We build rail transfer carts to order, and more and more customers have tracks that cross inside a hall. We need a motorised rail turntable to sell with our carts, about 50 a year.

1. It carries a loaded cart of 10 t. Each cart axle bears half of that, and the axles drive on one after the other. Wheelbases run from 1,200 to 2,100 mm.
2. The deck is 2,500 mm across and lies flush with the floor in our standard round pit, 2,530 mm across and 445 mm deep.
3. It takes two 12 kg/m light rails, 440 mm apart, each 70 mm high and 70 mm across the foot. Rail heads may stand at most 10 mm above the floor.
4. It stops at four positions 90 degrees apart, and can go on turning the same way without limit. A loaded half turn, from held to held, takes at most 90 s.
5. While a cart drives on or off, the table is held firmly, with its rails within 3 mm sideways of the floor rails.
6. The supply is 380 V three-phase, with at most 1.5 kW of drive motors. The control cabinet beside the pit is a separate job. Its cables arrive through the pit floor near the centre.
7. If power fails, the table stops by itself. The crew must then be able to free it from floor level and turn it empty by hand.
8. The hall is dusty and its floor is hosed down. No water may stand inside the table.
9. Routine greasing is done from floor level, and nobody ever works underneath. The hall crane lifts 2 t.
10. We are a welding and machine shop. None of our machine tools takes a piece as large as the deck, and we have no press tools or steel moulds for this volume.

The designer's answer:

**The axle at the rim**

The worst moment isn't the cart standing in the middle but its first axle rolling on: 5 t, or 49 kN, at the end of the rails, 1,230 mm from the centre. The second case is an axle at mid-span, which bends the frame most between the wheels. The third is the full 10 t turning, which sets the drive.

**What carries the table**

A large slewing ring could carry everything, but it needs a flat machined seat on the frame, and no machine here takes the frame. Four wheels on a ring track need only four small faces, which can be shimmed. The wheels run on a radius of 1,095 mm, and a post in the middle keeps the table centred, so they need no flanges.

Wheels at 45 degrees would stand 774 mm out along the rails, so the entering axle would overhang them by 456 mm. At 30 degrees either side of the rails they stand at 948 mm, and the overhang falls to 282 mm.

Even so, 49 kN × 0.282 m is 14 kN m, or 17 with a fifth added for the jolt. The table weighs an estimated 12.5 kN and holds only 12.5 × 0.948 = 12 kN m, so it would tip. Ballast for twice the tipping moment would bring the table to about 3.7 t, too much for the crane. Springs do it without weight. Twelve die springs in the pivot housing, each compressed by 7 mm at 297 N/mm, pull the table down with 25 kN. Together with its weight that holds about 35 kN m.

**A frame 165 mm deep**

The pit's 445 mm must hold track, wheels and frame. The rails sink into troughs 65 mm deep, which leaves the heads 5 mm proud. Under each trough 95 mm remain for a box girder: the 20 mm bottom plate, two 12 mm webs and a 15 mm flange.

An axle at mid-span puts 24.5 kN on each girder, and the springs add 6.2 kN at each tie screw. Where slots halve the webs, 215 mm from mid-span, the moment with the axle over them is 1.2 × 24.5 × 0.45 + 6.2 × 0.70 = 17.6 kN m, with a fifth for the jolt. On a section modulus of 141 cm³ that gives 125 MPa before the frame's own weight, against a yield of 235, and the trough and deck aren't counted.

All plates are S235, cut by laser. Cross plates and girder webs are halved into each other, so they locate themselves on the bottom plate for welding. Each trough is one 5 mm sheet with both walls bent up. The deck is 13 plates of 10 mm, with its cross seams over cross plates. Notches in the trough walls make room for the rail clips' studs, and twelve 40 mm drains empty the floored cells that these notches open into.

**Wheel units that can be machined**

Each wheel sits in its own welded box. Its axle seats are bored and its top is faced on an ordinary machine. Four M16 bolts and two dowels hold it under the frame, and a shim pack levels the deck. Holes in the frame are drilled, reamed and tapped through jigs, but the units' dowel holes are reamed together with the frame once the axles are aimed.

The wheels are 180 mm across, sand cast in 42CrMo4, turned, hardened to about 330 HB and ground. A slight crown keeps the load off the tread's edge when the frame sags. They are loaded most as the second axle of the shortest cart rolls on, with the first still 30 mm short of the middle. With the same fifth for the jolt, the two near wheels then take 49 × (1.2 × 2.18 + 0.98) / 1.90 = 93 kN from the cart and 19 from table and springs, so 56 kN each on a level track. The cross plates over them pass this on to the girders. They are weakest just inside a girder, where the trough leaves 108 mm of their height: 56 × 0.328 = 18.4 kN m on 97 cm³, bottom plate included, is 190 MPa, with trough and deck not counted. Two spherical roller bearings, 50 × 90 × 23, carry each wheel on a fixed C45 axle. The outer rings turn under load and so sit tight, which calls for C3 clearance.

**Turning by grip**

With cart, table and springs the wheels bear 136 kN. At an assumed 2% resistance, turning takes 136 × 0.02 × 1.095 = 3 kN m.

A toothed ring over 2 m across would drive it surely, but driven wheels are enough. One on each diagonal means that the two always share half of a centred load, even if the frame is warped and rocks on one diagonal. With a friction of 0.15 they grip 68 × 0.15 × 1.095 = 11 kN m loaded and 3 kN m empty, where about 0.8 is needed.

Each has a 0.75 kW brake motor with a 15:1 reducer, and a 17-tooth pinion on a 46-tooth gear that is screwed to the wheel. The whole ratio is 494, so two motors give 2 × 5.15 × 494 × 0.88 = 4.5 kN m. At 18 Hz the loaded table makes 1 rpm. The spring brakes close without current.

**Finding and holding the position**

Brakes alone can't line up rails, because wheels creep on their track. Four flags on the base slow the table and then mark the position, and a 40 mm pin drops into one of four sockets at a radius of 450 mm. Its taper starts at 28 mm, so it finds the 41 mm socket from 6.5 mm aside.

A 24 V screw jack pushes the pin with 5 kN. On a greased taper I estimate that it moves the table with 3.8 kN m, against the 3 needed plus the reducers' drag. If that exceeds 0.8, the jack must be stronger; this is still to be tested. The pin's shank is 39.9 mm, so play in socket and bush is 0.6 mm each way, or 0.6 × 1,230 / 450 = 1.6 mm at the rail ends. The pivot's clearance adds a few tenths.

**Power to a table that never unwinds**

A cable loop would limit the turns, so two trunk cables rise through the hollow post to a slip ring. Motors and brakes share one trunk, lock and switches the other. A docking connector joins them to a junction box under the frame, and from there leads run in clips under the frame.

**Nobody underneath**

A hatch would still send someone into the pit, so the whole table lifts off instead. The pivot's yoke stays behind. Four M12 screws tie the table to it, and a long key reaches them through the trough notches. Once they are undone, the springs set the yoke down 4 mm on the post's gussets, where it waits.

When the table returns, the pit wall centres it within about 20 mm. Two horns on the yoke catch it from 26 mm aside, and two 25 mm pins give the final place. The connector parts and mates by itself.

Eight grease nipples lie under the deck's openings and notches, with tubes leading on. Two pull handles open the brakes, and a flexible shaft winds the lock pin up.

The empty table is then turned with a push pole, a 2.5 m steel tube, 60.3 × 4, that rises at 30 degrees from a 200 mm square foot, 12 mm thick. Four M12 × 25 screws hold the foot between the rails at either end of the deck, in tapped holes that greased set screws otherwise close. The crew locks the isolator off before they fit it. They push 2.5 m from the centre, at a height of 1 m. If two people push with 0.8 kN together, the tube bears 0.8 × 2.0 = 1.6 kN m, which is 172 MPa on its 9.3 cm³. The pole hangs by the cabinet, so the model shows only its holes and their plugs.

**Order of building**

The frame is welded upright, painted, then turned over for lock, wheel units, leads and grease lines. The pivot is built on its base. On site the ring track is levelled by twelve screws and grouted, the table is lowered, and the tie screws draw the yoke up against its springs. The floor rails are laid to the locked table.

**Check against the brief**

- 10 t: not fully shown. 125 MPa in the girder and 190 in the cross plates stay below yield, and the hold-down is twice the tipping moment. Before release, uneven track and weld fatigue must be worked out (the buyer must state the crossings), and may ask for thicker cross plates. The longest wheelbase fits the 2,460 mm rails.
- Deck and pit: 2,500 mm is met, with 15 mm of gap all round. Flush isn't: the track is drawn on the bare floor, grout would lift it, and the shims give back only 2 mm, so pedestals and post must be shortened.
- Rails: met; the 70 mm feet fit the 72.5 mm flat of the trough floors, and the heads stand 5 mm proud.
- Four positions, endless turning: met by four sockets and a slip ring, if the lock pulls as estimated.
- Half turn in 90 s: met by calculation. Pin up 12 s, 165 degrees at 1 rpm 27 s, 15 degrees of creep 15 s, pin down 12 s: 66 s plus ramps.
- Rails within 3 mm: met, about 2 mm either way, but only if the four sockets are set true in the trial run and the floor rails are laid with the pin in the middle of its play. Laid at one end of it, they could be over 3 mm out. A cart that brakes on one rail alone, with 0.15 of its weight, puts 14.7 × 220 / 450 = 7.2 kN on the pin, or 58 MPa.
- Supply: met, 380 V and 2 × 0.75 kW; the cables plug in beside the post. If they come up within 300 mm of the centre, which the buyer must say, the base plate needs an opening.
- Power failure: the brakes close by themselves. Turning by hand should take about 0.82 / 0.96 = 0.85 kN at a lifting eye, plus the reducers' drag; to be tested. That is too much for one or two people, so the deck takes a detachable push pole: 2.5 m from the centre, two people share 0.82 / 2.5 = 0.33 kN plus that drag, which the same test must show they can push. The floor round the pit must be clear out to 3.2 m from the centre, so the cabinet has to stand beyond that, and no table should be released without the pole.
- Standing water: drains are in place; a hose test is to be done. The protection class of motors and slip ring must still be set.
- Greasing from the floor, nobody underneath: met; for repairs the table lifts off, and it is turned over for work on its wheels.
- 2 t crane: met, since everything together is estimated at 1.65 t.
- Our shop: met; nothing as large as the deck is milled or turned, and the castings are poured in sand.

Some weak spots stay open. A dry lock taper gives only about 2.3 kN m, less than the loaded table needs, so greasing it is a duty until the jack is stronger. Oil on the track would cut the grip, so wipers must be added. The track isn't hardened, so it will bed in under the crowned wheels; the pressure must be worked out before release, and its wear must be watched. Even a worn wheel seal means lifting the table off. The step in height at the rail joint under an entering axle must be worked out, then measured on the first table.

design.py (build123d, millimetres) builds the pieces and their assembly, and ends with product, the parts list, where each made piece names the folder of its shop programs. Its other words: bodies: what moves as one, the first standing still; joins: how the copies of a body hold; joints: a tree, each at 0 in the pose drawn; stops: copies that meet at the end of a range; couples: gears, screws, belts and cables; cables: drawn only; order: each copy with the way it comes from, and how far; show: about six seconds of the product at work; stands: false if it is held, hung or bolted down; mounted: what a wall, door or bench holds; carries: the load of its use; yearly: how many are made in a year; spec: the ratings, loads, sizes and flows of such a product; turn: leaves its place by turning; drives: what moves each axis; tools: tool points with their payload. Part 1 of 3:

FILE: design.py
"""Motorised rail turntable, 2500 mm, 10 t: a welded deck on four wheels, turned about a pivot by two gear motors."""
from math import acos, asin, atan2, cos, degrees, hypot, pi, radians, sin, sqrt, tan

from build123d import *


# Heights above the pit floor
TRACK_R, TRACK_W, TRACK_H = 1095, 70, 20  # ring track, laid in the pit
TRACK_SQUEEZE = 0.04
HEIGHT = 425
DECK_D, DECK_T = 2500, 10
SKIRT_H, SKIRT_T, DECK_LIP = 165, 10, 5
DECK_R = DECK_D / 2
DECK_TOP = TRACK_H + HEIGHT
DECK_UNDER = DECK_TOP - DECK_T
FRAME_UNDER = DECK_TOP - SKIRT_H
SKIRT_R = DECK_R - DECK_LIP - SKIRT_T

# Troughs for two 12 kg/m light rails (GB/T 11264, foot 70), and the lifting openings
TROUGH_Y, TROUGH_TOP_W, TROUGH_FLOOR_W, TROUGH_DEPTH = 220, 185, 80, 65
TROUGH_T, TROUGH_ANGLE, TROUGH_BEND_R = 5, 50, 8
NOTCH_XS, NOTCH_W, NOTCH_RELIEF = (-975, -250, 250, 975), 40, 3
STUD_D, STUD_L, STUD_Y = 10, 50, 50
OPENING_X, OPENING_Y, OPENING_D = 495, 825, 125
LUG_X, LUG_Y, LUG_T, LUG_DROP, LUG_R, LUG_TAIL, LUG_EYE = 1175, 210, 15, 45, 25, 80, 18
POLE_X, POLE_PITCH, POLE_PLUG_L = 760, 160, 12  # the push pole's foot, over a bay that is open below
TROUGH_FLOOR = DECK_TOP - TROUGH_DEPTH
TROUGH_UNDER = TROUGH_FLOOR - TROUGH_T
SLOPE = radians(TROUGH_ANGLE)
BEND_SETBACK = TROUGH_BEND_R * tan(SLOPE / 2)
FLOOR_FLAT = TROUGH_FLOOR_W / 2 - BEND_SETBACK
WALL_L = (TROUGH_TOP_W - TROUGH_FLOOR_W) / 2 * cos(SLOPE) + (DECK_UNDER - TROUGH_FLOOR) * sin(SLOPE) - BEND_SETBACK

# Beam grid of slotted plates on one bottom plate
BOTTOM_T, WEB_T, SLOT_PLAY, FIT_UP = 20, 12, 0.6, 0.4
GIRDER_W, GIRDER_FLANGE_T, GIRDER_WEB_YS = 140, 15, (170, 270)
CROSS_RIB_X, CROSS_MID_X, CROSS_INNER_X, CROSS_OUTER_X, CROSS_LAND = 215, 565, 885, 1020, 20
CROSS_XS = [side * x for side in (-1, 1) for x in (CROSS_RIB_X, CROSS_MID_X, CROSS_INNER_X, CROSS_OUTER_X)]
SPINE_FROM, SPINE_TO, WINDOW_R = -640, 540, 20
STRINGER_YS = (545, 900)
LIFT_T, LIFT_EYE_D, LIFT_EYE_DROP = 12, 50, 55
DRAIN_D, BEAM_DRAIN_YS, BAY_DRAIN_X, BAY_DRAIN_Y = 40, (100, 320), 325, 130  # drains of the cells that the troughs' notches open into
GRID_Z = FRAME_UNDER + BOTTOM_T
GRID_H = DECK_UNDER - GRID_Z
WEB_H = TROUGH_UNDER - GIRDER_FLANGE_T - GRID_Z
LIFT_L = (CROSS_MID_X + STRINGER_YS[1] - OPENING_X - OPENING_Y - WEB_T) * sqrt(2) - LIFT_T
LIFT_X = (CROSS_MID_X - STRINGER_YS[1] + OPENING_X + OPENING_Y) / 2

# Wheel units. Their own frame lies in the wheel's centre: x along the track, y up, z outward along the axle.
# Each diagonal has one driven wheel, so the two together bear half of the weight, however frame and track are warped.
WHEEL_ANGLE = 30
DRIVE_ANGLES, IDLE_ANGLES = (-WHEEL_ANGLE, 180 + WHEEL_ANGLE), (WHEEL_ANGLE, 180 - WHEEL_ANGLE)
UNIT_ANGLES, UNIT_HANDS = DRIVE_ANGLES + IDLE_ANGLES, (1, -1, 1, 1)  # the second drive is left-handed
WHEEL_D, WHEEL_W, HUB_W, DISH_D = 180, 60, 56, 150
CROWN_R, TREAD_CHAMFER = 2500, 2  # the crown keeps the tread off its edge when the frame sags
AXLE_Z = TRACK_H + WHEEL_D / 2
BOX_SHORT, BOX_LONG, BOX_H, BOX_DROP, BOX_W, BOX_OUT = 110, 195, 145, 40, 120, 50
WALL_T, END_T, SIGHT_D = 10, 6, 55
BOX_IN, BOX_MID, BOX_TOP = BOX_OUT - BOX_W, BOX_OUT - BOX_W / 2, BOX_H - BOX_DROP
DRIVE_L, IDLE_L = BOX_SHORT + BOX_LONG, 2 * BOX_SHORT
PED_T, PED_END, PED_SIDE, PED_FLARE, PED_WEB_Z, PED_RIB_IN = 6, 15, 5, 10, 45, 7
TOP_T, TOP_END, TOP_W, TOP_R, SHIM_T = 13, 75, 155, 15, 2  # faced and bolted top of the pedestal, and its shim
BOLT_END, BOLT_Z, DOWEL_D, DOWEL_GRIP = 50, 35, 10, 0.03
PED_H = FRAME_UNDER - SHIM_T - TOP_T - PED_T - BOX_TOP - AXLE_Z
AXLE_D, AXLE_END_D, AXLE_PROUD, AXLE_TAIL, AXLE_PLAY = 50, 45, 30, 12, 0.02
KEEPER_T, KEEPER_W, KEEPER_L, KEEPER_EDGE, KEEPER_SCREW_X, KEEPER_SCREW_Y = 6, 28, 80, 19, 35, 26
BEARING_D, BEARING_W, BEARING_GAP = 90, 23, 6  # spherical roller bearing 22210 with C3 clearance, which its tight seat asks for
HUB_BORE = BEARING_D - 0.05  # P7, for an outer ring that turns under its load
HUB_RIB_D = 82  # both bearings are pressed home on this rib
SPACER_D, SPACER_BORE, END_PLAY = 60, 50.1, 0.8
O_RING_D, O_RING_CORD, O_GROOVE_D, O_GROOVE_W, O_GROOVE_Z = 49.5, 2, 53.1, 2.65, 3  # O-ring ISO 3601, squeezed by 22%
SEAL_D, SEAL_W = 75, 8  # shaft seal DIN 3760 60 x 75 x 8
COVER_D, COVER_T, COVER_PCD, COVER_SCREWS = 130, 10, 106, 6
DRIP_D, DRIP_L = 72, 28  # the collar of an idler's inner cover
HUB_THREAD, HUB_DRILL = 18, 22
NIPPLE_D, NIPPLE_THREAD, GREASE_D = 12, 10, 11  # grease nipple DIN 71412 M12 x 1
BEARING_OUT = BEARING_GAP / 2 + BEARING_W
SPIGOT_H = HUB_W / 2 - BEARING_OUT
OUTER_SPACER_L = BOX_OUT - WALL_T - BEARING_OUT
INNER_SPACER_L = -BOX_IN - WALL_T - BEARING_OUT - END_PLAY
AXLE_FROM, AXLE_SHOULDER, AXLE_TO = BOX_IN - AXLE_TAIL, BOX_OUT - WALL_T - 1, BOX_OUT + AXLE_PROUD

# Spur stage and gear motor
MODULE, PINION_TEETH, GEAR_TEETH, BACKLASH, PINION_ANGLE = 3, 17, 46, 0.15, 14
GEAR_T, GEAR_FACE, GEAR_HUB_D, GEAR_COUNTERBORE = 30, 25, 124, 9
PINION_L, PINION_FACE, PINION_HUB_D, SET_SCREW_Z = 38, 26, 42, 7
SHAFT_D, SHAFT_L, KEY_W, KEY_H, KEY_L, KEY_SUNK, KEYWAY_TO = 25, 35, 8, 7, 28, 4, 15.8  # key DIN 6885 A
MOTOR_FLANGE_W, MOTOR_FLANGE_T, MOTOR_SPIGOT_D, MOTOR_PCD = 120, 12, 95, 115  # flange IEC FF115
MOTOR_RPM, MOTOR_NM, REDUCER, EFFICIENCY = 1390, 5.15, 15, 0.88
TERMINAL_X, TERMINAL_Z = 100, -275
RELEASE_X, RELEASE_LEVER_Z, RELEASE_LUG_Z, RELEASE_T, ADJUSTER_L = -125, -325, -255, 6, 20  # the brake's hand release, and the abutment of its pull cable
CENTRES = MODULE * (PINION_TEETH + GEAR_TEETH) / 2
PINION_XY = (CENTRES * cos(radians(PINION_ANGLE)), CENTRES * sin(radians(PINION_ANGLE)))
RATIO = REDUCER * GEAR_TEETH / PINION_TEETH * TRACK_R / (WHEEL_D / 2)

# Pivot
QUARTERS = (0, 90, 180, 270)
BASE_T, BASE_D, BASE_ARM_W, BASE_ARM_R, ANCHOR_R, ANCHOR_D, GROUT_R, GROUT_D = 20, 600, 130, 540, 260, 22, 128, 30
POST_D, POST_SEAL_D, JOURNAL_D, NECK_D, POST_BORE, POST_FOOT, SEAL_LEAD = 130, 115, 100, 90, 50, 10, 5
PIVOT_D, PIVOT_W, PIVOT_NUT_D, PIVOT_NUT_H = 180, 46, 130, 18  # bearing 22220, lock nut KMK 20
LOW_SEAL_D, TOP_SEAL_D, BIG_SEAL_W, SEAL_LIP, ABUTMENT_D = 140, 110, 12, 3, 164  # shaft seals DIN 3760
HOUSING_D, HOUSING_FLANGE_D, HOUSING_FLANGE_T, HOUSING_PCD, CAP_PCD, PIVOT_DROP = 220, 290, 18, 256, 200, 72
# The yoke stays on the pivot. The table is lowered on its two pins, and tied to it by four screws that a key reaches through the troughs' notches.
YOKE_L, YOKE_W, YOKE_T, YOKE_R, WELL_L, WELL_W = 560, 330, 20, 30, 400, 220
TIE_X, TIE_Y, GUIDE_PIN_Y = NOTCH_XS[2], 139, 75
GUIDE_PIN_D, GUIDE_PIN_PLAY, GUIDE_PIN_SPIGOT_D, GUIDE_PIN_L, GUIDE_PIN_NOSE, GUIDE_PIN_TIP_D = 25, 0.2, 20, 60, 35, 8
# The pit's wall centres the hanging table within 20. Two horns then catch it from 26 aside, 141 over its seat, and hold it within 1.5 for the last 96,
# before the trunks enter the well and the index switches pass the flags.
HORN_X, HORN_Y, HORN_D, HORN_HOLE_D, HORN_L, HORN_NOSE, HORN_TIP_D, HORN_EAR_D = 265, -90, 57, 60, 145, 45, 8, 70
YOKE_Z = FRAME_UNDER - YOKE_T
SPRINGS, SPRING_PCD, SPRING_D, SPRING_FREE, SPRING_L, SPRING_RATE, POCKET_FLOOR = 12, 152, 25, 32, 25, 297, 8  # ISO 10243, red
THRUST_H, THRUST_RELIEF, THRUST_BORE = 14, 3, 121
# The housing may rise by 2. With the tie screws undone, the springs set it down by 4 on the gussets with 10 kN: that parks the yoke, level, where the table left it.
PIVOT_FLOAT, PIVOT_LIFT, PIVOT_SEAT_D = 4, 2, PIVOT_D + 0.04
PIVOT_Z = YOKE_Z - PIVOT_DROP
SEAT_H, POCKET_H = PIVOT_DROP + THRUST_H + PIVOT_LIFT, SPRING_L - PIVOT_LIFT
HOUSING_H = SEAT_H + POCKET_H + POCKET_FLOOR + BIG_SEAL_W + 1
PARK_Z = YOKE_Z - HOUSING_H - PIVOT_FLOAT
CAP_T, CAP_SPIGOT = BIG_SEAL_W + SEAL_LIP, PIVOT_DROP - PIVOT_W - PIVOT_FLOAT - 1
POST_TOP = YOKE_Z + CAP_T + 3
INLET_ANGLES, INLET_R, INLET_Z, INLET_EAR, CABLE_HOLE_D = (45, 225), 190, 60, 50, 25
RING_PCD, RING_FLANGE_T, RING_D, RING_H, RING_PIN_R, RING_PIN_SUNK = 70, 6, 54, 120, 72, 10
RING_GLAND_R, RING_GLAND_ZS = 45, (55, 85)
GUSSET_TO, GUSSET_H = 200, PARK_Z - BASE_T
TRACK_LUG_ANGLES, TRACK_LUG_W, TRACK_LUG_L, TRACK_LUG_T, LEVEL_X, LEVEL_L = range(15, 360, 30), 60, 100, 12, -28, 25

# Index switches. They look level at upright flags
FLAG_R, FLAG_T, FLAG_ANGLE, FLAG_H, TONGUE_W, TONGUE_H, TONGUE_LEAD = 515, 5, 15, 80, 25, 140, 6
SENSOR_GAP, SENSOR_D, SENSOR_L, SENSOR_NUT_H = 4, 12, 55, 4
SENSOR_ZS = (75, 135)  # slow, and in line
BRACKET_T, BRACKET_R, BRACKET_W, BRACKET_X, BRACKET_Z, BRACKET_TOP = 6, 8, 70, 545, 55, 80
BRACKET_SCREW_X, BRACKET_SCREW_Y = 602, 20
SENSOR_R = FLAG_R + FLAG_T + SENSOR_GAP

# Lock. The pin's taper finds the socket from 6.5 mm (0.8 degrees) aside
LOCK_R, LOCK_STROKE, LOCK_D, LOCK_HEAD_D, LOCK_HEAD_H = 450, 60, 40, 50, 10
LOCK_TIP_D, LOCK_TAPER, LOCK_TIP_Z, LOCK_FORCE = 28, 32, 75, 5000
GUIDE_D, GUIDE_FLANGE_D, GUIDE_FLANGE_T, GUIDE_PCD, GUIDE_SCREW_ANGLE, GUIDE_Z, GUIDE_BORE, GUIDE_FLAT = 80, 130, 15, 106, 65, 105, 52, 37
LOCK_BUSH_D, LOCK_BUSH_L = 50, 60  # bush ISO 4379, s6 outside
BUSH_GROOVE_Z, BUSH_GROOVE_W, BUSH_GROOVE_DEPTH, BUSH_HOLE_D = 20, 5, 1, 3  # its grease grooves lie low, so old grease leaves over the pin's taper
CYLINDER_PCD, CYLINDER_CASE_H, CYLINDER_SPIGOT, CYLINDER_H, ROD_D, ROD_L, ROD_THREAD = 66, 60, 4, 125, 16, 110, 15
CYLINDER_MOTOR_D, CYLINDER_MOTOR_TO, CYLINDER_GLAND_X, CYLINDER_GLAND_L = 63, 165, -135, 14
CYLINDER_HAND_X, CYLINDER_HAND_L = -85, 40
SOCKET_D, SOCKET_FLANGE_D, SOCKET_FLANGE_T, SOCKET_H, SOCKET_PCD, SOCKET_SPIGOT_D, SOCKET_PLAY = 60, 110, 12, 45, 86, 50, 1
LOCK_TOP = GRID_Z - CYLINDER_SPIGOT
LOCK_L = LOCK_TOP - LOCK_TIP_Z
LOCK_SEAT = LOCK_TOP - LOCK_HEAD_H - LOCK_STROKE
LOCK_SENSOR_Z, LOCK_SENSOR_Y = LOCK_SEAT + LOCK_HEAD_H / 2, GUIDE_BORE / 2 + 1
LOCK_GREASE_Z = GUIDE_Z + BUSH_GROOVE_Z

# Junction box under the frame, and the docking connector that joins it to the slip ring as the table is lowered
JUNCTION_X, JUNCTION_L, JUNCTION_W, JUNCTION_H, JUNCTION_EAR_X, JUNCTION_EAR_Y, EAR_T = -400, 120, 160, 60, 70, 30, 4
PORT_X, PORT_Y, PORT_L, PORT_GRIP = 30, 55, 14, 12
MOTOR_PLUG_D, MOTOR_PLUG_L, SIGNAL_PLUG_D, SIGNAL_PLUG_L = 23, 60, 12, 45
DOCK_L, DOCK_W, DOCK_EAR, DOCK_SOCKET_H, DOCK_PLUG_H, DOCK_GRIP, DOCK_GLAND_L = 52, 100, 58, 70, 20, 15, 22
POWER_PIN_D, SIGNAL_PIN_D, DOCK_PIN_L, EARTH_PIN_L, PILOT_PIN_L = 2.5, 1.6, 12, 14, 4
DOCK_WEB_X, DOCK_BRACKET_W, DOCK_FOOT, DOCK_TOP, DOCK_SCREW_X, DOCK_SCREW_Y = -284, 140, 156, 60, -245, 35
TRUNK_D, TRUNK_X, TRUNK_Y, TRUNK_Z = 12, -175, 22, 174
LANE_Y, CLIP_W, CLIP_T, CLIP_EAR, CLIP_XS, MOTOR_CLIP_XS = 200, 12, 2, 18, (-250, 0, 200), (480, -520)
SWITCH_LEAD_D, HOME_LANE_Y, HOME_CLIP_X, INDEX_CLIP_X = 5, LANE_Y + 3.5, 405, -585
FRAME_EARTH_XY = (-500, 110)
DOCK_Z = FRAME_UNDER - JUNCTION_H - DOCK_SOCKET_H - DOCK_PLUG_H
DOCK_DROP = YOKE_Z - DOCK_Z + BRACKET_T

# Service from above, through the lifting openings and the troughs' notches
# A block under each lifting rib carries the nipples of its wheel unit and the pull of its brake, below the shackle's room.
BLOCK_T, BLOCK_EDGE, BLOCK_NIPPLE_X, BLOCK_NIPPLE_Y, BLOCK_PULL_Y = 20, 18, 18, 30, -38
LINE_D, ELBOW_W, ELBOW_X, ELBOW_Z, FITTING_THREAD = 6, 14, 24, 9, 7
NOZZLE_Y, NOZZLE_L = 77, 25  # the spout ends 2 over the middle of the wheel gear's teeth
PULL_H, PULL_GRIP, PULL_TAIL = 40, 44, 35
NOTCH_Y = 301  # between the girder's flange and the deck's edge
ARM_FROM, ARM_TO, ARM_SCREW_PITCH = (150, -100), (TIE_X, -NOTCH_Y), 50  # the arm on the yoke that carries the pivot's nipple
HAND_XY, HAND_EAR_W, HAND_D, HAND_TAIL, FLEX_D, FLEX_BEND_R = (TIE_X, NOTCH_Y), 50, 14, 30, 12, 90  # the lock jack's hand drive
LOCK_NIPPLE_XY = (NOTCH_XS[3], -TIE_Y)  # the lock's nipple stands on the bottom plate, under an inner notch
ARM_L = hypot(ARM_TO[0] - ARM_FROM[0], ARM_TO[1] - ARM_FROM[1])

UP = (Align.CENTER, Align.CENTER, Align.MIN)
DOWN = (Align.CENTER, Align.CENTER, Align.MAX)
FROM_LEFT = (Align.MIN, Align.CENTER)
FROM_FOOT = (Align.CENTER, Align.MIN)
CUT = Mode.SUBTRACT


def reach(offset):
    """Half the chord inside the skirt, that far from the centre."""
    return sqrt(SKIRT_R**2 - offset**2)


def circle_points(diameter, count, start=0):
    return [(diameter / 2 * cos(a), diameter / 2 * sin(a)) for a in (radians(start + 360 * k / count) for k in range(count))]


def corners(x, y):
    return [(x, y), (-x, y), (-x, -y), (x, -y)]


def chamfered(steps):
    """The points (diameter, z) of a turned outline whose steps are (diameter, z) or (diameter, z, chamfer)."""
    points = []
    for k, (d, z, *size) in enumerate(steps):
        if not size:
            points.append((d, z))
            continue
        for other in (steps[k - 1], steps[(k + 1) % len(steps)]):
            share = size[0] / hypot((other[0] - d) / 2, other[1] - z)
            points.append((d + (other[0] - d) * share, z + (other[1] - z) * share))
    return points


def half_section(outside, bore=None):
    """The sketch of a turned piece; outside and bore both run upward."""
    bore = bore or [(0, outside[0][1]), (0, outside[-1][1])]
    with BuildSketch(Plane.XZ) as section:
        Polygon(*[(d / 2, z) for d, z in chamfered(outside + bore[::-1])], align=None)
    return section.sketch


def tapped_hole(size, core, thread, depth):
    """A blind tapped hole that runs down from z = 0."""
    with BuildPart(mode=Mode.PRIVATE) as hole:
        Cylinder(size / 2, thread, align=DOWN)
        Cylinder(core / 2, depth, align=DOWN)
    return hole.part


def teeth(count):
    """The outline of an involute spur gear of 20 degrees, with a tooth on +x."""
    pitch, pressure = MODULE * count / 2, radians(20)
    base, tip, root = pitch * cos(pressure), pitch + MODULE, pitch - 1.25 * MODULE
    involute = lambda angle: tan(angle) - angle
    half = lambda r: (pi * MODULE / 2 - BACKLASH) / (2 * pitch) + involute(pressure) - involute(acos(min(base / r, 1)))
    at = lambda r, angle: (r * cos(angle), r * sin(angle))
    foot = max(base, root)
    radii = [foot + (tip - foot) * (k / 5) ** 1.5 for k in range(6)]
    with BuildSketch(mode=Mode.PRIVATE) as outline:
        with BuildLine():
            for k in range(count):
                middle, step = 2 * pi * k / count, 2 * pi / count
                for side in (-1, 1):
                    Spline(*[at(r, middle + side * half(r)) for r in radii])
                    if foot > root:
                        Line(at(root, middle + side * half(foot)), at(foot, middle + side * half(foot)))
                ThreePointArc(at(tip, middle - half(tip)), at(tip, middle), at(tip, middle + half(tip)))
                ThreePointArc(at(root, middle + half(foot)), at(root, middle + step / 2), at(root, middle + step - half(foot)))
        make_face()
    return outline.sketch


# ---------------------------------------------------------------- deck


def deck_plate(start, end, near, far, opening=False, tapped=()):
    """The part of the deck from start to end in x and from near to far in y. Its seams lie on cross ribs."""
    with BuildPart() as plate:
        with BuildSketch():
            Circle(DECK_R)
            with Locations((start, near)):
                Rectangle(end - start, far - near, align=Align.MIN, mode=Mode.INTERSECT)
            if opening:
                with Locations((OPENING_X, OPENING_Y)):
                    Circle(OPENING_D / 2, mode=CUT)
            for hole in tapped:
                with Locations(hole):
                    Circle(12 / 2, mode=CUT)
        extrude(amount=DECK_T)
    return plate.part


STRIP_Y, SIDE_Y = TROUGH_Y - TROUGH_TOP_W / 2, TROUGH_Y + TROUGH_TOP_W / 2
POLE_HOLES = [(POLE_X + x, y) for x, y in corners(POLE_PITCH / 2, POLE_PITCH / 2)]


def make_side_deck():
    return deck_plate(-CROSS_RIB_X, CROSS_RIB_X, SIDE_Y, DECK_D)


def make_opening_plate():
    return deck_plate(CROSS_RIB_X, CROSS_MID_X, SIDE_Y, DECK_D, opening=True)


def make_corner_plate():
    return deck_plate(CROSS_MID_X, DECK_D, SIDE_Y, DECK_D)


def make_centre_strip():
    return deck_plate(-CROSS_RIB_X, CROSS_RIB_X, -STRIP_Y, STRIP_Y)


def make_strip_end():
    return deck_plate(CROSS_RIB_X, DECK_D, -STRIP_Y, STRIP_Y, tapped=POLE_HOLES)


def trough_ends(side):
    """Half the length of a wall at its foot and at its top, where it meets the skirt; side 1 is the outer wall."""
    foot = FLOOR_FLAT + (TROUGH_BEND_R + TROUGH_T * (side > 0)) * sin(SLOPE)
    return reach(TROUGH_Y + (foot if side > 0 else -FLOOR_FLAT)), reach(TROUGH_Y + side * (foot + WALL_L * cos(SLOPE)))


def make_trough():
    """Floor and walls are bent from one blank instead of welded from strips"""
    axis_z = outer_r = TROUGH_T + TROUGH_BEND_R
    with BuildPart() as trough:
        inner, outer = trough_ends(-1)[0], trough_ends(1)[0]
        with BuildSketch():
            Polygon((-inner, -FLOOR_FLAT), (inner, -FLOOR_FLAT), (outer, FLOOR_FLAT), (-outer, FLOOR_FLAT), align=None)
        extrude(amount=TROUGH_T)
        for side in (-1, 1):
            foot, top = trough_ends(side)
            with BuildSketch(Plane.XZ.offset(-side * FLOOR_FLAT)):
                Rectangle(2 * foot, TROUGH_T, align=FROM_FOOT)
            revolve(axis=Axis((0, side * FLOOR_FLAT, axis_z), (side, 0, 0)), revolution_arc=TROUGH_ANGLE)
            start = (0, side * (FLOOR_FLAT + outer_r * sin(SLOPE)), axis_z - outer_r * cos(SLOPE))
            with BuildSketch(Plane(start, (side, 0, 0), (0, -side * sin(SLOPE), cos(SLOPE)))):
                Polygon((-foot, 0), (foot, 0), (top, WALL_L), (-top, WALL_L), align=None)
            extrude(amount=TROUGH_T)
        with Locations(*[(x, side * (FLOOR_FLAT - NOTCH_RELIEF + TROUGH_TOP_W / 4), 0) for x in NOTCH_XS for side in (-1, 1)]):
            Box(NOTCH_W, TROUGH_TOP_W / 2, 2 * TROUGH_DEPTH, align=UP, mode=CUT)
    return trough.part


def mouth_angle(y):
    return asin(y / (SKIRT_R + SKIRT_T / 2))


SEAM_ANGLE = mouth_angle(-TROUGH_Y)


def skirt_mouth(side):
    """The corners (angle from the troughs' direction, height) of a trough's mouth in the skirt."""
    floor, flare = TROUGH_FLOOR - FRAME_UNDER, TROUGH_FLOOR_W / 2 + TROUGH_DEPTH / tan(SLOPE)
    mouth = [(-flare, SKIRT_H), (-TROUGH_FLOOR_W / 2, floor), (TROUGH_FLOOR_W / 2, floor), (flare, SKIRT_H)]
    return [(mouth_angle(side * TROUGH_Y + y), z) for y, z in mouth]


def make_skirt_half():
    """It begins and ends under a trough, where the seams are shortest."""
    with BuildPart() as skirt:
        with BuildSketch():
            Circle(SKIRT_R + SKIRT_T)
            Circle(SKIRT_R, mode=CUT)
            Rectangle(DECK_D, DECK_D, rotation=degrees(SEAM_ANGLE), align=FROM_FOOT, mode=Mode.INTERSECT)
        extrude(amount=SKIRT_H - DECK_T)
        for end, side in ((1, -1), (1, 1), (-1, -1)):
            for x in (end * (SKIRT_R - 60), end * DECK_R):
                with BuildSketch(Plane.YZ.offset(x)):
                    Polygon(*[(x * tan(angle), z) for angle, z in skirt_mouth(side)], align=None)
            loft(ruled=True, mode=CUT)
    return skirt.part


def make_lashing_lug():
    nose = LUG_R - LUG_DROP
    with BuildPart() as lug:
        with BuildSketch():
            with BuildLine():
                front = Line((LUG_R, 0), (LUG_R, nose))
                bow = CenterArc((0, nose), LUG_R, 0, -100)
                Polyline(bow @ 1, (-LUG_TAIL + 15, -LUG_DROP + 12), (-LUG_TAIL, 0), front @ 0)
            make_face()
            with Locations((-5, nose - 2)):
                Circle(LUG_EYE / 2, mode=CUT)
        extrude(amount=LUG_T)
    return lug.part


# ---------------------------------------------------------------- beam grid


def unit_pads():
    """Each wheel unit's place under the bottom plate (x along the track) and its box's length."""
    return [(Rot(0, 0, angle) * Pos(TRACK_R + BOX_MID, hand * (length / 2 - BOX_SHORT)) * Rot(0, 0, 90), length)
            for angle, hand, length in zip(UNIT_ANGLES, UNIT_HANDS, (DRIVE_L, DRIVE_L, IDLE_L, IDLE_L))]


def top_bolts(length):
    return corners(length / 2 + BOLT_END, BOLT_Z)


def top_dowels(length):
    return [(side * (length / 2 + BOLT_END), 0) for side in (-1, 1)]


TIE_SCREWS, GUIDE_PINS = corners(TIE_X, TIE_Y), [(side * TIE_X, GUIDE_PIN_Y) for side in (-1, 1)]
HORNS = [(side * HORN_X, HORN_Y) for side in (-1, 1)]
GUIDE_SCREWS = corners(GUIDE_PCD / 2 * cos(radians(GUIDE_SCREW_ANGLE)), GUIDE_PCD / 2 * sin(radians(GUIDE_SCREW_ANGLE)))
JUNCTION_SCREWS = corners(JUNCTION_EAR_X, JUNCTION_EAR_Y)
CLIPS = [(x, side * LANE_Y) for side in (-1, 1) for x in CLIP_XS] + [(x, -LANE_Y) for x in MOTOR_CLIP_XS]
SMALL_CLIPS = [(HOME_CLIP_X, HOME_LANE_Y), (INDEX_CLIP_X, PORT_Y), (INDEX_CLIP_X, -PORT_Y)]
CLIP_SCREWS = [(x, y + (CLIP_EAR if y > 0 else -CLIP_EAR)) for x, y in CLIPS + SMALL_CLIPS]
DRAINS = [p for y in BEAM_DRAIN_YS for p in corners((CROSS_INNER_X + CROSS_OUTER_X) / 2, y)] + corners(BAY_DRAIN_X, BAY_DRAIN_Y)


def bottom_plate_holes():
    """The machined holes of the bottom plate, by diameter: reamed for dowels and guide pins, drilled for the tie screws, and tapped."""
    on_pads = lambda pattern: [tuple((pad * Pos(*p)).position)[:2] for pad, length in unit_pads() for p in pattern(length)]
    return {
        DOWEL_D: on_pads(top_dowels),
        GUIDE_PIN_D: GUIDE_PINS,
        13.5: TIE_SCREWS,
        16: on_pads(top_bolts),
        HAND_D: [HAND_XY],
        12: [(LOCK_R + x, y) for x, y in GUIDE_SCREWS],
        8: [(-BRACKET_SCREW_X, side * BRACKET_SCREW_Y) for side in (-1, 1)],
        6: [(JUNCTION_X + x, y) for x, y in JUNCTION_SCREWS] + CLIP_SCREWS + [FRAME_EARTH_XY],
    }


def make_bottom_plate():
    between = 2 * TROUGH_Y - GIRDER_W
    beam_from, beam_to = CROSS_INNER_X - CROSS_LAND, CROSS_OUTER_X + CROSS_LAND
    with BuildPart() as plate:
        with BuildSketch():
            Rectangle(DECK_D, 2 * TROUGH_Y + GIRDER_W)
            with GridLocations(beam_from + beam_to, 0, 2, 1):
                Rectangle(beam_to - beam_from, 2 * TRACK_R * sin(radians(WHEEL_ANGLE)))
            for pad, length in unit_pads():
                with Locations(pad):
                    RectangleRounded(length + 2 * TOP_END, TOP_W, TOP_R)
            with Locations((HAND_XY[0], HAND_XY[1] - HAND_EAR_W / 2)):
                RectangleRounded(HAND_EAR_W, 2 * HAND_EAR_W, WINDOW_R)
            Circle(SKIRT_R, mode=Mode.INTERSECT)
            for start, end in ((-DECK_D, -beam_to), (-beam_from, SPINE_FROM), (SPINE_TO, beam_from), (beam_to, DECK_D)):
                with Locations((start, 0)):
                    RectangleRounded(end - start, between, WINDOW_R, align=FROM_LEFT, mode=CUT)
            RectangleRounded(WELL_L, WELL_W, YOKE_R, mode=CUT)  # passes over the slip ring and its leads
            with Locations((LOCK_R, 0)):
                Circle((GUIDE_D + 1) / 2, mode=CUT)
                RectangleRounded(CYLINDER_MOTOR_TO + 5, CYLINDER_MOTOR_D + 5, 5, align=(Align.MAX, Align.CENTER), mode=CUT)
            with Locations(*DRAINS):
                Circle(DRAIN_D / 2, mode=CUT)
            with Locations(*HORNS):
                Circle(HORN_HOLE_D / 2, mode=CUT)
            with Locations(LOCK_NIPPLE_XY):
                Circle(NIPPLE_D / 2, mode=CUT)
            for d, points in bottom_plate_holes().items():
                with Locations(*points):
                    Circle(d / 2, mode=CUT)
        extrude(amount=BOTTOM_T)
    return plate.part


def girder_web(y):
    with BuildPart() as web:
        with BuildSketch():
            Rectangle(2 * reach(y + WEB_T / 2), WEB_H, align=FROM_FOOT)
            with Locations(*[(x, WEB_H) for x in CROSS_XS]):
                Rectangle(WEB_T + SLOT_PLAY, WEB_H, mode=CUT)
        extrude(amount=WEB_T)
    return web.part


def make_inner_girder_web():
    return girder_web(GIRDER_WEB_YS[0])


def make_outer_girder_web():
    return girder_web(GIRDER_WEB_YS[1])


def make_girder_flange():
    with BuildPart() as flange:
        with BuildSketch():
            Rectangle(DECK_D, GIRDER_W)
            with Locations((0, -TROUGH_Y)):
                Circle(SKIRT_R, mode=Mode.INTERSECT)
        extrude(amount=GIRDER_FLANGE_T)
    return flange.part


def cross_plate(x):
    """Runs from skirt to skirt, halved into the girder webs, with a saddle for each girder flange and trough."""
    seat, heel = (GIRDER_W + SLOT_PLAY) / 2, TROUGH_FLOOR_W / 2 + TROUGH_T * tan(SLOPE / 2)
    floor = TROUGH_UNDER - GRID_Z
    saddle = [(seat, WEB_H), (seat, floor + (seat - heel) * tan(SLOPE)), (heel + (GRID_H - floor) / tan(SLOPE), GRID_H)]
    with BuildPart() as plate:
        with BuildSketch():
            Rectangle(2 * reach(x + WEB_T / 2), GRID_H, align=FROM_FOOT)
            with GridLocations(2 * TROUGH_Y, 0, 2, 1):
                Polygon(*saddle, *[(-y, z) for y, z in saddle[::-1]], align=None, mode=CUT)
            with Locations(*[(side * y, 0) for side in (-1, 1) for y in GIRDER_WEB_YS]):
                Rectangle(WEB_T + SLOT_PLAY, WEB_H, mode=CUT)
        extrude(amount=WEB_T)
    return plate.part


def make_cross_rib():
    return cross_plate(CROSS_RIB_X)


def make_middle_cross_rib():
    return cross_plate(CROSS_MID_X)


def make_inner_cross_web():
    return cross_plate(CROSS_INNER_X)


def make_outer_cross_web():
    return cross_plate(CROSS_OUTER_X)


def make_lifting_rib():
    with BuildPart() as rib:
        with BuildSketch():
            Rectangle(LIFT_L, GRID_H, align=FROM_FOOT)
            with Locations((0, GRID_H - LIFT_EYE_DROP)):
                Circle(LIFT_EYE_D / 2, mode=CUT)  # eye for a shackle
        extrude(amount=LIFT_T)
    return rib.part


# The blocks' x runs along the lifting rib, and their y outward.
DRIVE_NIPPLES, IDLE_NIPPLES = [(side * BLOCK_NIPPLE_X, BLOCK_NIPPLE_Y) for side in (-1, 1)], [(0, BLOCK_NIPPLE_Y)]
DRIVE_BLOCK_HOLES = DRIVE_NIPPLES + [(0, BLOCK_PULL_Y)]


def service_block(holes):
    """Each tapped hole takes a nipple from above and an elbow from below, or a brake's pull."""
    near = min(0, *[y for x, y in holes]) - BLOCK_EDGE
    with BuildPart() as block:
        with BuildSketch():
            with Locations((0, near)):
                RectangleRounded(2 * (BLOCK_NIPPLE_X + BLOCK_EDGE), BLOCK_NIPPLE_Y + BLOCK_EDGE - near, 10, align=FROM_FOOT)
            with Locations(*holes):
                Circle(NIPPLE_D / 2, mode=CUT)
        extrude(amount=BLOCK_T)
    return block.part


def make_drive_block():
    return service_block(DRIVE_BLOCK_HOLES)


def make_idle_block():
    return service_block(IDLE_NIPPLES)


def stringer(start, end):
    """Stands between the cross plates at these two places."""
    with BuildPart() as rib:
        with BuildSketch():
            Rectangle(end - start - WEB_T - FIT_UP, GRID_H, align=FROM_FOOT)
        extrude(amount=WEB_T)
    return rib.part


def make_long_stringer():
    return stringer(-CROSS_RIB_X, CROSS_RIB_X)


def make_middle_stringer():
    return stringer(CROSS_RIB_X, CROSS_MID_X)


def make_short_stringer():
    return stringer(CROSS_MID_X, CROSS_INNER_X)


# ---------------------------------------------------------------- wheel boxes and pedestals

KEEPER_SCREWS = [(-KEEPER_SCREW_X, side * KEEPER_SCREW_Y) for side in (-1, 1)]
MOTOR_BOLTS = [(PINION_XY[0] + x, PINION_XY[1] + y) for x, y in circle_points(MOTOR_PCD, 4, 45)]


def box_wall(length, axle_d, pinion_hole=None, screws=(), nozzle=False):
    with BuildPart() as wall:
        with BuildSketch():
            with Locations((-BOX_SHORT, -BOX_DROP)):
                Rectangle(length, BOX_H, align=Align.MIN)
            Circle(axle_d / 2, mode=CUT)
            if pinion_hole:
                with Locations(PINION_XY):
                    Circle(pinion_hole / 2, mode=CUT)
            for screw_at in screws:
                with Locations(screw_at):
                    Circle(8 / 2, mode=CUT)
            if nozzle:
                with Locations((0, NOZZLE_Y)):
                    Circle(NIPPLE_D / 2, mode=CUT)
        extrude(amount=WALL_T)
    return wall.part


def make_drive_outer_wall():
    return box_wall(DRIVE_L, AXLE_END_D, SIGHT_D)


def make_drive_inner_wall():
    return box_wall(DRIVE_L, AXLE_D, MOTOR_SPIGOT_D, KEEPER_SCREWS + MOTOR_BOLTS, nozzle=True)


def left_handed(wall):
    with BuildPart() as mirrored:
        mirror(wall, Plane.YZ)
    return mirrored.part


def make_left_drive_outer_wall():
    return left_handed(make_drive_outer_wall())


def make_left_drive_inner_wall():
    return left_handed(make_drive_inner_wall())


def make_idle_outer_wall():
    return box_wall(IDLE_L, AXLE_END_D)


def make_idle_inner_wall():
    return box_wall(IDLE_L, AXLE_D, screws=KEEPER_SCREWS)


def make_box_end():
    with BuildPart() as end:
        with BuildSketch():
            Rectangle(BOX_W - 2 * WALL_T, BOX_H, align=FROM_FOOT)
        extrude(amount=END_T)
    return end.part


def pedestal_flange(length):
    with BuildPart() as flange:
        with BuildSketch():
            Rectangle(length + 2 * PED_END, BOX_W + 2 * PED_SIDE)
        extrude(amount=PED_T)
    return flange.part


def make_drive_flange():
    return pedestal_flange(DRIVE_L)


def make_idle_flange():
    return pedestal_flange(IDLE_L)


def rib_places(length):
    return [k * (length / 2 - PED_RIB_IN) for k in (-1, 0, 1)]


def pedestal_plate(foot, slots, slot_y):
    """A web or rib that widens upward, halved into those that cross it."""
    with BuildPart() as plate:
        with BuildSketch():
            Polygon((-foot / 2, 0), (foot / 2, 0), (foot / 2 + PED_FLARE, PED_H), (-foot / 2 - PED_FLARE, PED_H), align=None)
            with Locations(*[(x, slot_y) for x in slots]):
                Rectangle(PED_T + SLOT_PLAY, PED_H, mode=CUT)
        extrude(amount=PED_T)
    return plate.part


def make_drive_web():
    return pedestal_plate(DRIVE_L + 2 * PED_END - 4, rib_places(DRIVE_L), PED_H)


def make_idle_web():
    return pedestal_plate(IDLE_L + 2 * PED_END - 4, rib_places(IDLE_L), PED_H)


def make_pedestal_rib():
    return pedestal_plate(BOX_W + 2 * PED_SIDE - 2, (-PED_WEB_Z, PED_WEB_Z), 0)


def pedestal_top(length):
    with BuildPart() as top:
        with BuildSketch():
            RectangleRounded(length + 2 * TOP_END, TOP_W, TOP_R)
            with Locations(*top_bolts(length)):
                Circle(17.5 / 2, mode=CUT)
            with Locations(*top_dowels(length)):
                Circle((DOWEL_D - DOWEL_GRIP) / 2, mode=CUT)
            with GridLocations(length / 2 - PED_RIB_IN, 0, 2, 1):
                Circle(16 / 2, mode=CUT)  # vents of the closed cells
        extrude(amount=TOP_T)
    return top.part


def make_drive_top():
    return pedestal_top(DRIVE_L)


def make_idle_top():
    return pedestal_top(IDLE_L)


def shim(length):
    """Levels the deck over its wheel. Leaves of 0.25 to 1, up to 5 in all, are drawn as one"""
    with BuildPart() as leaf:
        with BuildSketch():
            RectangleRounded(length + 2 * TOP_END, TOP_W, TOP_R)
            with Locations(*top_bolts(length)):
                Circle(18 / 2, mode=CUT)
            with Locations(*top_dowels(length)):
                Circle(DOWEL_D / 2 + 1, mode=CUT)
        extrude(amount=SHIM_T)
    return leaf.part


def make_drive_shim():
    return shim(DRIVE_L)


def make_idle_shim():
    return shim(IDLE_L)


def make_keeper():
    """Axle holder after DIN 15058."""
    with BuildPart() as keeper:
        with BuildSketch():
            with Locations((-KEEPER_EDGE - KEEPER_W / 2, 0)):
                RectangleRounded(KEEPER_W, KEEPER_L, 3)
            with Locations(*KEEPER_SCREWS):
                Circle(9 / 2, mode=CUT)
        extrude(amount=KEEPER_T)
    return keeper.part


# ---------------------------------------------------------------- wheel sets

WHEEL_OUTSIDE = [(WHEEL_D, -WHEEL_W / 2, TREAD_CHAMFER), (WHEEL_D, WHEEL_W / 2, TREAD_CHAMFER)]
HALF_BORE = [(HUB_RIB_D, BEARING_GAP / 2), (HUB_BORE, BEARING_GAP / 2), (HUB_BORE, HUB_W / 2, 0.5), (DISH_D - 6, HUB_W / 2), (DISH_D, WHEEL_W / 2)]
WHEEL_BORE = [(d, -z, *chamfer) for d, z, *chamfer in HALF_BORE[::-1]] + HALF_BORE
HUB_SCREWS = circle_points(COVER_PCD, COVER_SCREWS)


def tread(count):
    """Points (radius, z) across the crowned tread, from chamfer to chamfer."""
    flat = WHEEL_W / 2 - TREAD_CHAMFER
    half = flat + flat**2 / (2 * CROWN_R)
    return [(WHEEL_D / 2 - CROWN_R + sqrt(CROWN_R**2 - z**2), z) for z in (half * (2 * k / (count - 1) - 1) for k in range(count))]


def make_wheel():
    hole, crown = tapped_hole(8, 6.8, HUB_THREAD, HUB_DRILL), tread(3)
    outline = [(d / 2, z) for d, z in chamfered(WHEEL_OUTSIDE + WHEEL_BORE[::-1])]
    with BuildPart() as wheel:
        with BuildSketch(Plane.XZ):
            with BuildLine():
                ThreePointArc(*crown)
                Polyline(crown[-1], *outline[3:], outline[0], crown[0])
            make_face()
        revolve(axis=Axis.Z)
        for face in (Plane.XY.offset(HUB_W / 2), Plane.XY.rotated((180, 0, 0)).offset(HUB_W / 2)):
            with Locations(face), Locations(*HUB_SCREWS):
                add(hole, mode=CUT)
    return wheel.part


# A cone of 20 degrees leads the axle through bearings and O-rings.
AXLE_OUTSIDE = [(AXLE_D - AXLE_PLAY, AXLE_FROM, 1), (AXLE_D - AXLE_PLAY, AXLE_SHOULDER - 4), (AXLE_D - 3, AXLE_SHOULDER),
                (AXLE_END_D - AXLE_PLAY, AXLE_SHOULDER), (AXLE_END_D - AXLE_PLAY, AXLE_TO, 1)]
CROSS_HOLE_D, CROSS_SINK_D, CENTRE_D = 3, 5, 5
GREASE_DEPTH = 2.5 - AXLE_FROM
KEEPER_SLOT = KEEPER_T + 0.6


def make_axle():
    passage = tapped_hole(NIPPLE_D, GREASE_D, NIPPLE_THREAD, GREASE_DEPTH)
    with BuildPart() as axle:
        revolve(half_section(AXLE_OUTSIDE, [(0, AXLE_FROM), (0, AXLE_TO - CENTRE_D / 2), (CENTRE_D, AXLE_TO)]), Axis.Z)
        with Locations(Pos(0, 0, AXLE_FROM) * Rot(180, 0, 0)):
            add(passage, mode=CUT)
        with Locations(Plane.YZ.offset(-AXLE_D / 2)):
            Cylinder(CROSS_HOLE_D / 2, AXLE_D / 2, align=UP, mode=CUT)
            Cone(CROSS_SINK_D / 2, 0, CROSS_SINK_D / 2, align=UP, mode=CUT)
        with Locations((-KEEPER_EDGE, 0, BOX_IN)):
            Box(AXLE_D, AXLE_D, KEEPER_SLOT, align=(Align.MAX, Align.CENTER, Align.MAX), mode=CUT)
    return axle.part


def spacer_outline(length):
    return [(SPACER_D, 0, 0.8), (SPACER_D, length, 0.8)], [(SPACER_BORE, 0, 0.5), (SPACER_BORE, length, 0.5)]


def spacer(length):
    """A hardened land for the lip seal. Its O-ring seals it on the axle, and holds it with some 3 N m against the lip's 0.3."""
    with BuildPart() as ring:
        revolve(half_section(*spacer_outline(length)), Axis.Z)
        with Locations((0, 0, O_GROOVE_Z)):
            Cylinder(O_GROOVE_D / 2, O_GROOVE_W, align=UP, mode=CUT)
    return ring.part


def make_outer_spacer():
    return spacer(OUTER_SPACER_L)


def make_inner_spacer():
    return spacer(INNER_SPACER_L)


def seal_bore(thickness):
    """The bore of a cover or gear: clear of the rollers, then the seal's seat and its shoulder."""
    return [(HUB_RIB_D, -SPIGOT_H), (HUB_RIB_D, 0), (SEAL_D, 0, 0.5), (SEAL_D, SEAL_W), (SPACER_D + 2, SEAL_W), (SPACER_D + 2, thickness, 0.5)]


HUB_SPIGOT = [(HUB_BORE - 0.05, -SPIGOT_H, 0.5), (HUB_BORE - 0.05, 0)]
COVER_OUTSIDE = HUB_SPIGOT + [(COVER_D, 0, 0.5), (COVER_D, COVER_T, 1)]
DRIP_OUTSIDE = COVER_OUTSIDE + [(DRIP_D, COVER_T), (DRIP_D, DRIP_L, 0.5)]
GEAR_D = MODULE * (GEAR_TEETH + 2)
GEAR_OUTSIDE = HUB_SPIGOT + [(GEAR_HUB_D, 0, 0.5), (GEAR_HUB_D, GEAR_T - GEAR_FACE, 1), (GEAR_D, GEAR_T - GEAR_FACE, 1), (GEAR_D, GEAR_T, 1)]
PINION_D = MODULE * (PINION_TEETH + 2)
PINION_HUB_L = PINION_L - PINION_FACE
PINION_OUTSIDE = [(PINION_HUB_D, 0, 0.5), (PINION_HUB_D, PINION_HUB_L), (PINION_D, PINION_HUB_L, 1), (PINION_D, PINION_L, 1)]
PINION_BORE = [(SHAFT_D, 0, 1), (SHAFT_D, PINION_L, 0.5)]
COUNTERSINK_D = 18


def hub_cover(outside, length):
    with BuildPart() as cover:
        revolve(half_section(outside, seal_bore(length)), Axis.Z)
        with Locations(Plane.XY.offset(COVER_T)), Locations(*HUB_SCREWS):
            CounterSinkHole(9 / 2, COUNTERSINK_D / 2, counter_sink_angle=90)
    return cover.part


def make_bearing_cover():
    return hub_cover(COVER_OUTSIDE, COVER_T)


def make_drip_cover():
    """Its collar leads the old grease away from the tread, as the gear does on a driven wheel."""
    return hub_cover(DRIP_OUTSIDE, DRIP_L)

def make_wheel_gear():
    outline = teeth(GEAR_TEETH)
    with BuildPart() as gear:
        revolve(half_section(GEAR_OUTSIDE, seal_bore(GEAR_T)), Axis.Z)
        with BuildSketch(Plane.XY.offset(GEAR_T - GEAR_FACE)):
            Circle(GEAR_D)
            add(outline, mode=CUT)
        extrude(amount=GEAR_FACE, mode=CUT)
        with Locations(Plane.XY.offset(GEAR_T)), Locations(*HUB_SCREWS):
            CounterBoreHole(9 / 2, 14 / 2, GEAR_COUNTERBORE)
    return gear.part


def make_pinion():
    outline = teeth(PINION_TEETH)
    with BuildPart() as pinion:
        revolve(half_section(PINION_OUTSIDE, PINION_BORE), Axis.Z)
        with BuildSketch(Plane.XY.offset(PINION_HUB_L)):
            Circle(PINION_D)
            add(outline, mode=CUT)
        extrude(amount=PINION_FACE, mode=CUT)
        Box(KEYWAY_TO, KEY_W, PINION_L, align=(Align.MIN, Align.CENTER, Align.MIN), mode=CUT)
        with Locations(Plane.XZ.shift_origin((0, 0, SET_SCREW_Z))):
            Cylinder(6 / 2, PINION_HUB_D, align=DOWN, mode=CUT)
    return pinion.part


# ---------------------------------------------------------------- track, pivot and lock


def make_track_arc():
    """The welder bevels its ends, welds them through and grinds the seam flush; they are drawn square"""
    with BuildPart() as arc:
        with BuildSketch(Plane.XZ):
            with Locations((TRACK_R, 0)):
                Rectangle(TRACK_W, TRACK_H, align=FROM_FOOT)
        revolve(axis=Axis.Z, revolution_arc=90)
    return arc.part


def make_track_lug():
    inside = TRACK_R - TRACK_W / 2
    with BuildPart() as lug:
        with BuildSketch():
            RectangleRounded(2 * TRACK_LUG_L, TRACK_LUG_W, 12)
            with Locations((-inside, 0)):
                Circle(inside, mode=Mode.INTERSECT)
            with Locations((TRACK_LUG_W / 2 - TRACK_LUG_L, 0)):
                Circle(18 / 2, mode=CUT)  # for an M16 anchor, set on site
            with Locations((LEVEL_X, 0)):
                Circle(12 / 2, mode=CUT)  # for the screw that levels the ring within 1 before it is grouted
        extrude(amount=TRACK_LUG_T)
    return lug.part


SOCKET_SCREWS = circle_points(SOCKET_PCD, 4, 45)
BASE_EARTH = (72, 34)
INLET_AT = [Rot(0, 0, angle) * Pos(INLET_R, 0, BASE_T) for angle in INLET_ANGLES]


def base_plate_holes():
    """The tapped holes of the base, by size."""
    return {
        10: [(x + u, y + v) for x, y in circle_points(2 * LOCK_R, 4) for u, v in SOCKET_SCREWS],
        6: [tuple(place.position)[:2] for place in [at * Pos(0, side * INLET_EAR) for at in INLET_AT for side in (-1, 1)] + [INLET_AT[0] * Pos(*BASE_EARTH)]],
    }


def make_base_plate():
    with BuildPart() as base:
        with BuildSketch():
            Circle(BASE_D / 2)
            for angle in (0, 90):
                RectangleRounded(2 * BASE_ARM_R, BASE_ARM_W, 30, rotation=angle)
            Circle((JOURNAL_D + SLOT_PLAY) / 2, mode=CUT)
            with PolarLocations(GROUT_R, 8, 22.5):
                Circle(GROUT_D / 2, mode=CUT)  # for grout
            with PolarLocations(ANCHOR_R, 8, 22.5):
                Circle(ANCHOR_D / 2, mode=CUT)  # for M20 anchors, set on site
            with PolarLocations(LOCK_R, 4):
                Circle(SOCKET_SPIGOT_D / 2 + SLOT_PLAY, mode=CUT)  # each socket is set on the lowered pin in the works' trial run
            for d, points in base_plate_holes().items():
                with Locations(*points):
                    Circle(d / 2, mode=CUT)
        extrude(amount=BASE_T)
    return base.part


# The post's heights count from the pit floor; its thread is M100 x 2.
RELIEF_Z, RELIEF_W, RELIEF_D = PIVOT_Z + PIVOT_W - 3, 4, 96.5
THREAD_TO = PIVOT_Z + PIVOT_W + PIVOT_NUT_H + 3
POST_OUTSIDE = [(JOURNAL_D, BASE_T - POST_FOOT, 1), (JOURNAL_D, BASE_T), (POST_D, BASE_T), (POST_D, PARK_Z, 1),
                (POST_SEAL_D, PARK_Z), (POST_SEAL_D, PIVOT_Z - SEAL_LEAD), (POST_SEAL_D - 3, PIVOT_Z), (JOURNAL_D, PIVOT_Z), (JOURNAL_D, THREAD_TO, 1.5),
                (NECK_D, THREAD_TO), (NECK_D, POST_TOP, 1)]
POST_INSIDE = [(POST_BORE, BASE_T - POST_FOOT), (POST_BORE, POST_TOP)]
RING_SCREWS = circle_points(RING_PCD, 4, 45)
M5_THREAD, M5_DRILL, M6_THREAD, M6_DRILL = 12, 15, 13, 16


def make_pivot_post():
    hole = tapped_hole(5, 4.2, M5_THREAD, M5_DRILL)
    with BuildPart() as post:
        revolve(half_section(POST_OUTSIDE, POST_INSIDE), Axis.Z)
        with BuildSketch(Plane.XY.offset(RELIEF_Z)):
            Circle(POST_D / 2)
            Circle(RELIEF_D / 2, mode=CUT)
        extrude(amount=RELIEF_W, mode=CUT)
        with Locations(Plane.XY.offset(POST_TOP)), Locations(*RING_SCREWS):
            add(hole, mode=CUT)
        with Locations(*[Pos(0, 0, INLET_Z) * Rot(0, 0, angle) * Rot(0, 90, 0) for angle in INLET_ANGLES]):
            Cylinder(CABLE_HOLE_D / 2, POST_D, align=UP, mode=CUT)
    return post.part


def make_post_gusset():
    length = GUSSET_TO - POST_D / 2
    with BuildPart() as gusset:
        with BuildSketch():
            Polygon((12, 0), (length + 60, 0), (length + 60, 15), (length, GUSSET_H), (0, GUSSET_H), (0, 12), align=None)
        extrude(amount=WEB_T)
    return gusset.part


def make_switch_flag():
    """The wide band slows the table. It always creeps in anticlockwise, and meets the tongue's edge a little before it is in line."""
    angle = lambda length: degrees(length / (FLAG_R + FLAG_T / 2))
    with BuildPart() as flag:
        for start, arc, height in ((-FLAG_ANGLE, 2 * FLAG_ANGLE, FLAG_H), (-angle(TONGUE_LEAD), angle(TONGUE_W), TONGUE_H)):
            with BuildSketch(Plane.XZ.rotated((0, 0, start))):
                with Locations((FLAG_R, 0)):
                    Rectangle(FLAG_T, height, align=Align.MIN)
            revolve(axis=Axis.Z, revolution_arc=arc)
    return flag.part


# Housing and cap have z = 0 in the face that they share, under the yoke.
LOW_SEAL_Z = 1 - HOUSING_H
HOUSING_OUTSIDE = [(HOUSING_D, -HOUSING_H, 2), (HOUSING_D, -HOUSING_FLANGE_T), (HOUSING_FLANGE_D, -HOUSING_FLANGE_T, 1), (HOUSING_FLANGE_D, 0, 1)]
THROAT_D = POST_SEAL_D + 3
HOUSING_BORE = [(LOW_SEAL_D, -HOUSING_H, 1), (LOW_SEAL_D, LOW_SEAL_Z + BIG_SEAL_W), (THROAT_D, LOW_SEAL_Z + BIG_SEAL_W), (THROAT_D, -SEAT_H, 1),
                (PIVOT_SEAT_D, -SEAT_H), (PIVOT_SEAT_D, 0, 1)]
HOUSING_SCREWS, CAP_SCREWS = circle_points(HOUSING_PCD, 8, 22.5), circle_points(CAP_PCD, 6, 30)
HOUSING_NIPPLE_Z = PIVOT_W / 2 - PIVOT_DROP
SPRING_POCKETS = circle_points(SPRING_PCD, SPRINGS)
THRUST_OUTSIDE = [(PIVOT_D - 0.2, 0, 1), (PIVOT_D - 0.2, THRUST_H, 1)]
THRUST_INSIDE = [(THRUST_BORE, 0, 1), (THRUST_BORE, THRUST_H - THRUST_RELIEF, 1), (ABUTMENT_D, THRUST_H - THRUST_RELIEF), (ABUTMENT_D, THRUST_H, 0.5)]
CAP_OUTSIDE = [(PIVOT_D - 0.05, -CAP_SPIGOT, 1), (PIVOT_D - 0.05, 0), (HOUSING_D, 0, 0.5), (HOUSING_D, CAP_T, 1)]
CAP_BORE = [(ABUTMENT_D, -CAP_SPIGOT, 0.5), (ABUTMENT_D, 0), (TOP_SEAL_D, 0, 1), (TOP_SEAL_D, BIG_SEAL_W), (NECK_D + 4, BIG_SEAL_W), (NECK_D + 4, CAP_T)]


def make_pivot_housing():
    hole = tapped_hole(8, 6.8, HUB_THREAD, HUB_DRILL)
    with BuildPart() as housing:
        revolve(half_section(HOUSING_OUTSIDE, HOUSING_BORE), Axis.Z)
        with Locations(*HOUSING_SCREWS):
            Hole(13.5 / 2, HOUSING_FLANGE_T)
        with Locations(*CAP_SCREWS):
            add(hole, mode=CUT)
        with Locations(Plane.YZ.shift_origin((0, 0, HOUSING_NIPPLE_Z))):
            Cylinder(NIPPLE_D / 2, HOUSING_D, align=UP, mode=CUT)
        with Locations(Plane.XY.offset(-SEAT_H)), Locations(*SPRING_POCKETS):
            Cylinder(SPRING_D / 2, POCKET_H, align=DOWN, mode=CUT)
    return housing.part


def make_thrust_ring():
    """Lies on the springs, and touches only the bearing's outer ring."""
    with BuildPart() as ring:
        revolve(half_section(THRUST_OUTSIDE, THRUST_INSIDE), Axis.Z)
    return ring.part


def make_pivot_cap():
    with BuildPart() as cap:
        revolve(half_section(CAP_OUTSIDE, CAP_BORE), Axis.Z)
        with Locations(*CAP_SCREWS):
            Hole(9 / 2)
        with Locations((RING_PIN_R, 0, CAP_T)):
            Hole((8 - DOWEL_GRIP) / 2, RING_PIN_SUNK)
    return cap.part


ARM_AT = Pos(*ARM_FROM, YOKE_Z - BLOCK_T) * Rot(0, 0, degrees(atan2(ARM_TO[1] - ARM_FROM[1], ARM_TO[0] - ARM_FROM[0])))
ARM_SCREWS = [(0, 0), (ARM_SCREW_PITCH, 0)]
DOCK_BRACKET_SCREWS = [(DOCK_SCREW_X, side * DOCK_SCREW_Y) for side in (-1, 1)]


def yoke_holes():
    """The machined holes of the yoke, by diameter: reamed for the guide pins, drilled for the horns' bolts, and tapped."""
    arm_screws = [tuple((ARM_AT * Pos(*p)).position)[:2] for p in ARM_SCREWS]
    return {GUIDE_PIN_SPIGOT_D: GUIDE_PINS, 16.5: HORNS, 12: HOUSING_SCREWS + TIE_SCREWS, 8: DOCK_BRACKET_SCREWS + arm_screws}


def make_pivot_yoke():
    with BuildPart() as yoke:
        with BuildSketch():
            RectangleRounded(YOKE_L, YOKE_W, YOKE_R)
            with Locations(*HORNS):
                Circle(HORN_EAR_D / 2)
            Circle((HOUSING_D + 1) / 2, mode=CUT)
            with Locations((TRUNK_X, -TRUNK_Y), (TRUNK_X, TRUNK_Y)):
                Circle(CABLE_HOLE_D / 2, mode=CUT)
            for d, points in yoke_holes().items():
                with Locations(*points):
                    Circle(d / 2, mode=CUT)
        extrude(amount=YOKE_T)
    return yoke.part


GUIDE_PIN_OUTSIDE = [(GUIDE_PIN_SPIGOT_D + 0.05, 2 - YOKE_T, 1), (GUIDE_PIN_SPIGOT_D + 0.05, 0), (GUIDE_PIN_D - GUIDE_PIN_PLAY, 0),
                     (GUIDE_PIN_D - GUIDE_PIN_PLAY, GUIDE_PIN_L - GUIDE_PIN_NOSE), (GUIDE_PIN_TIP_D, GUIDE_PIN_L)]
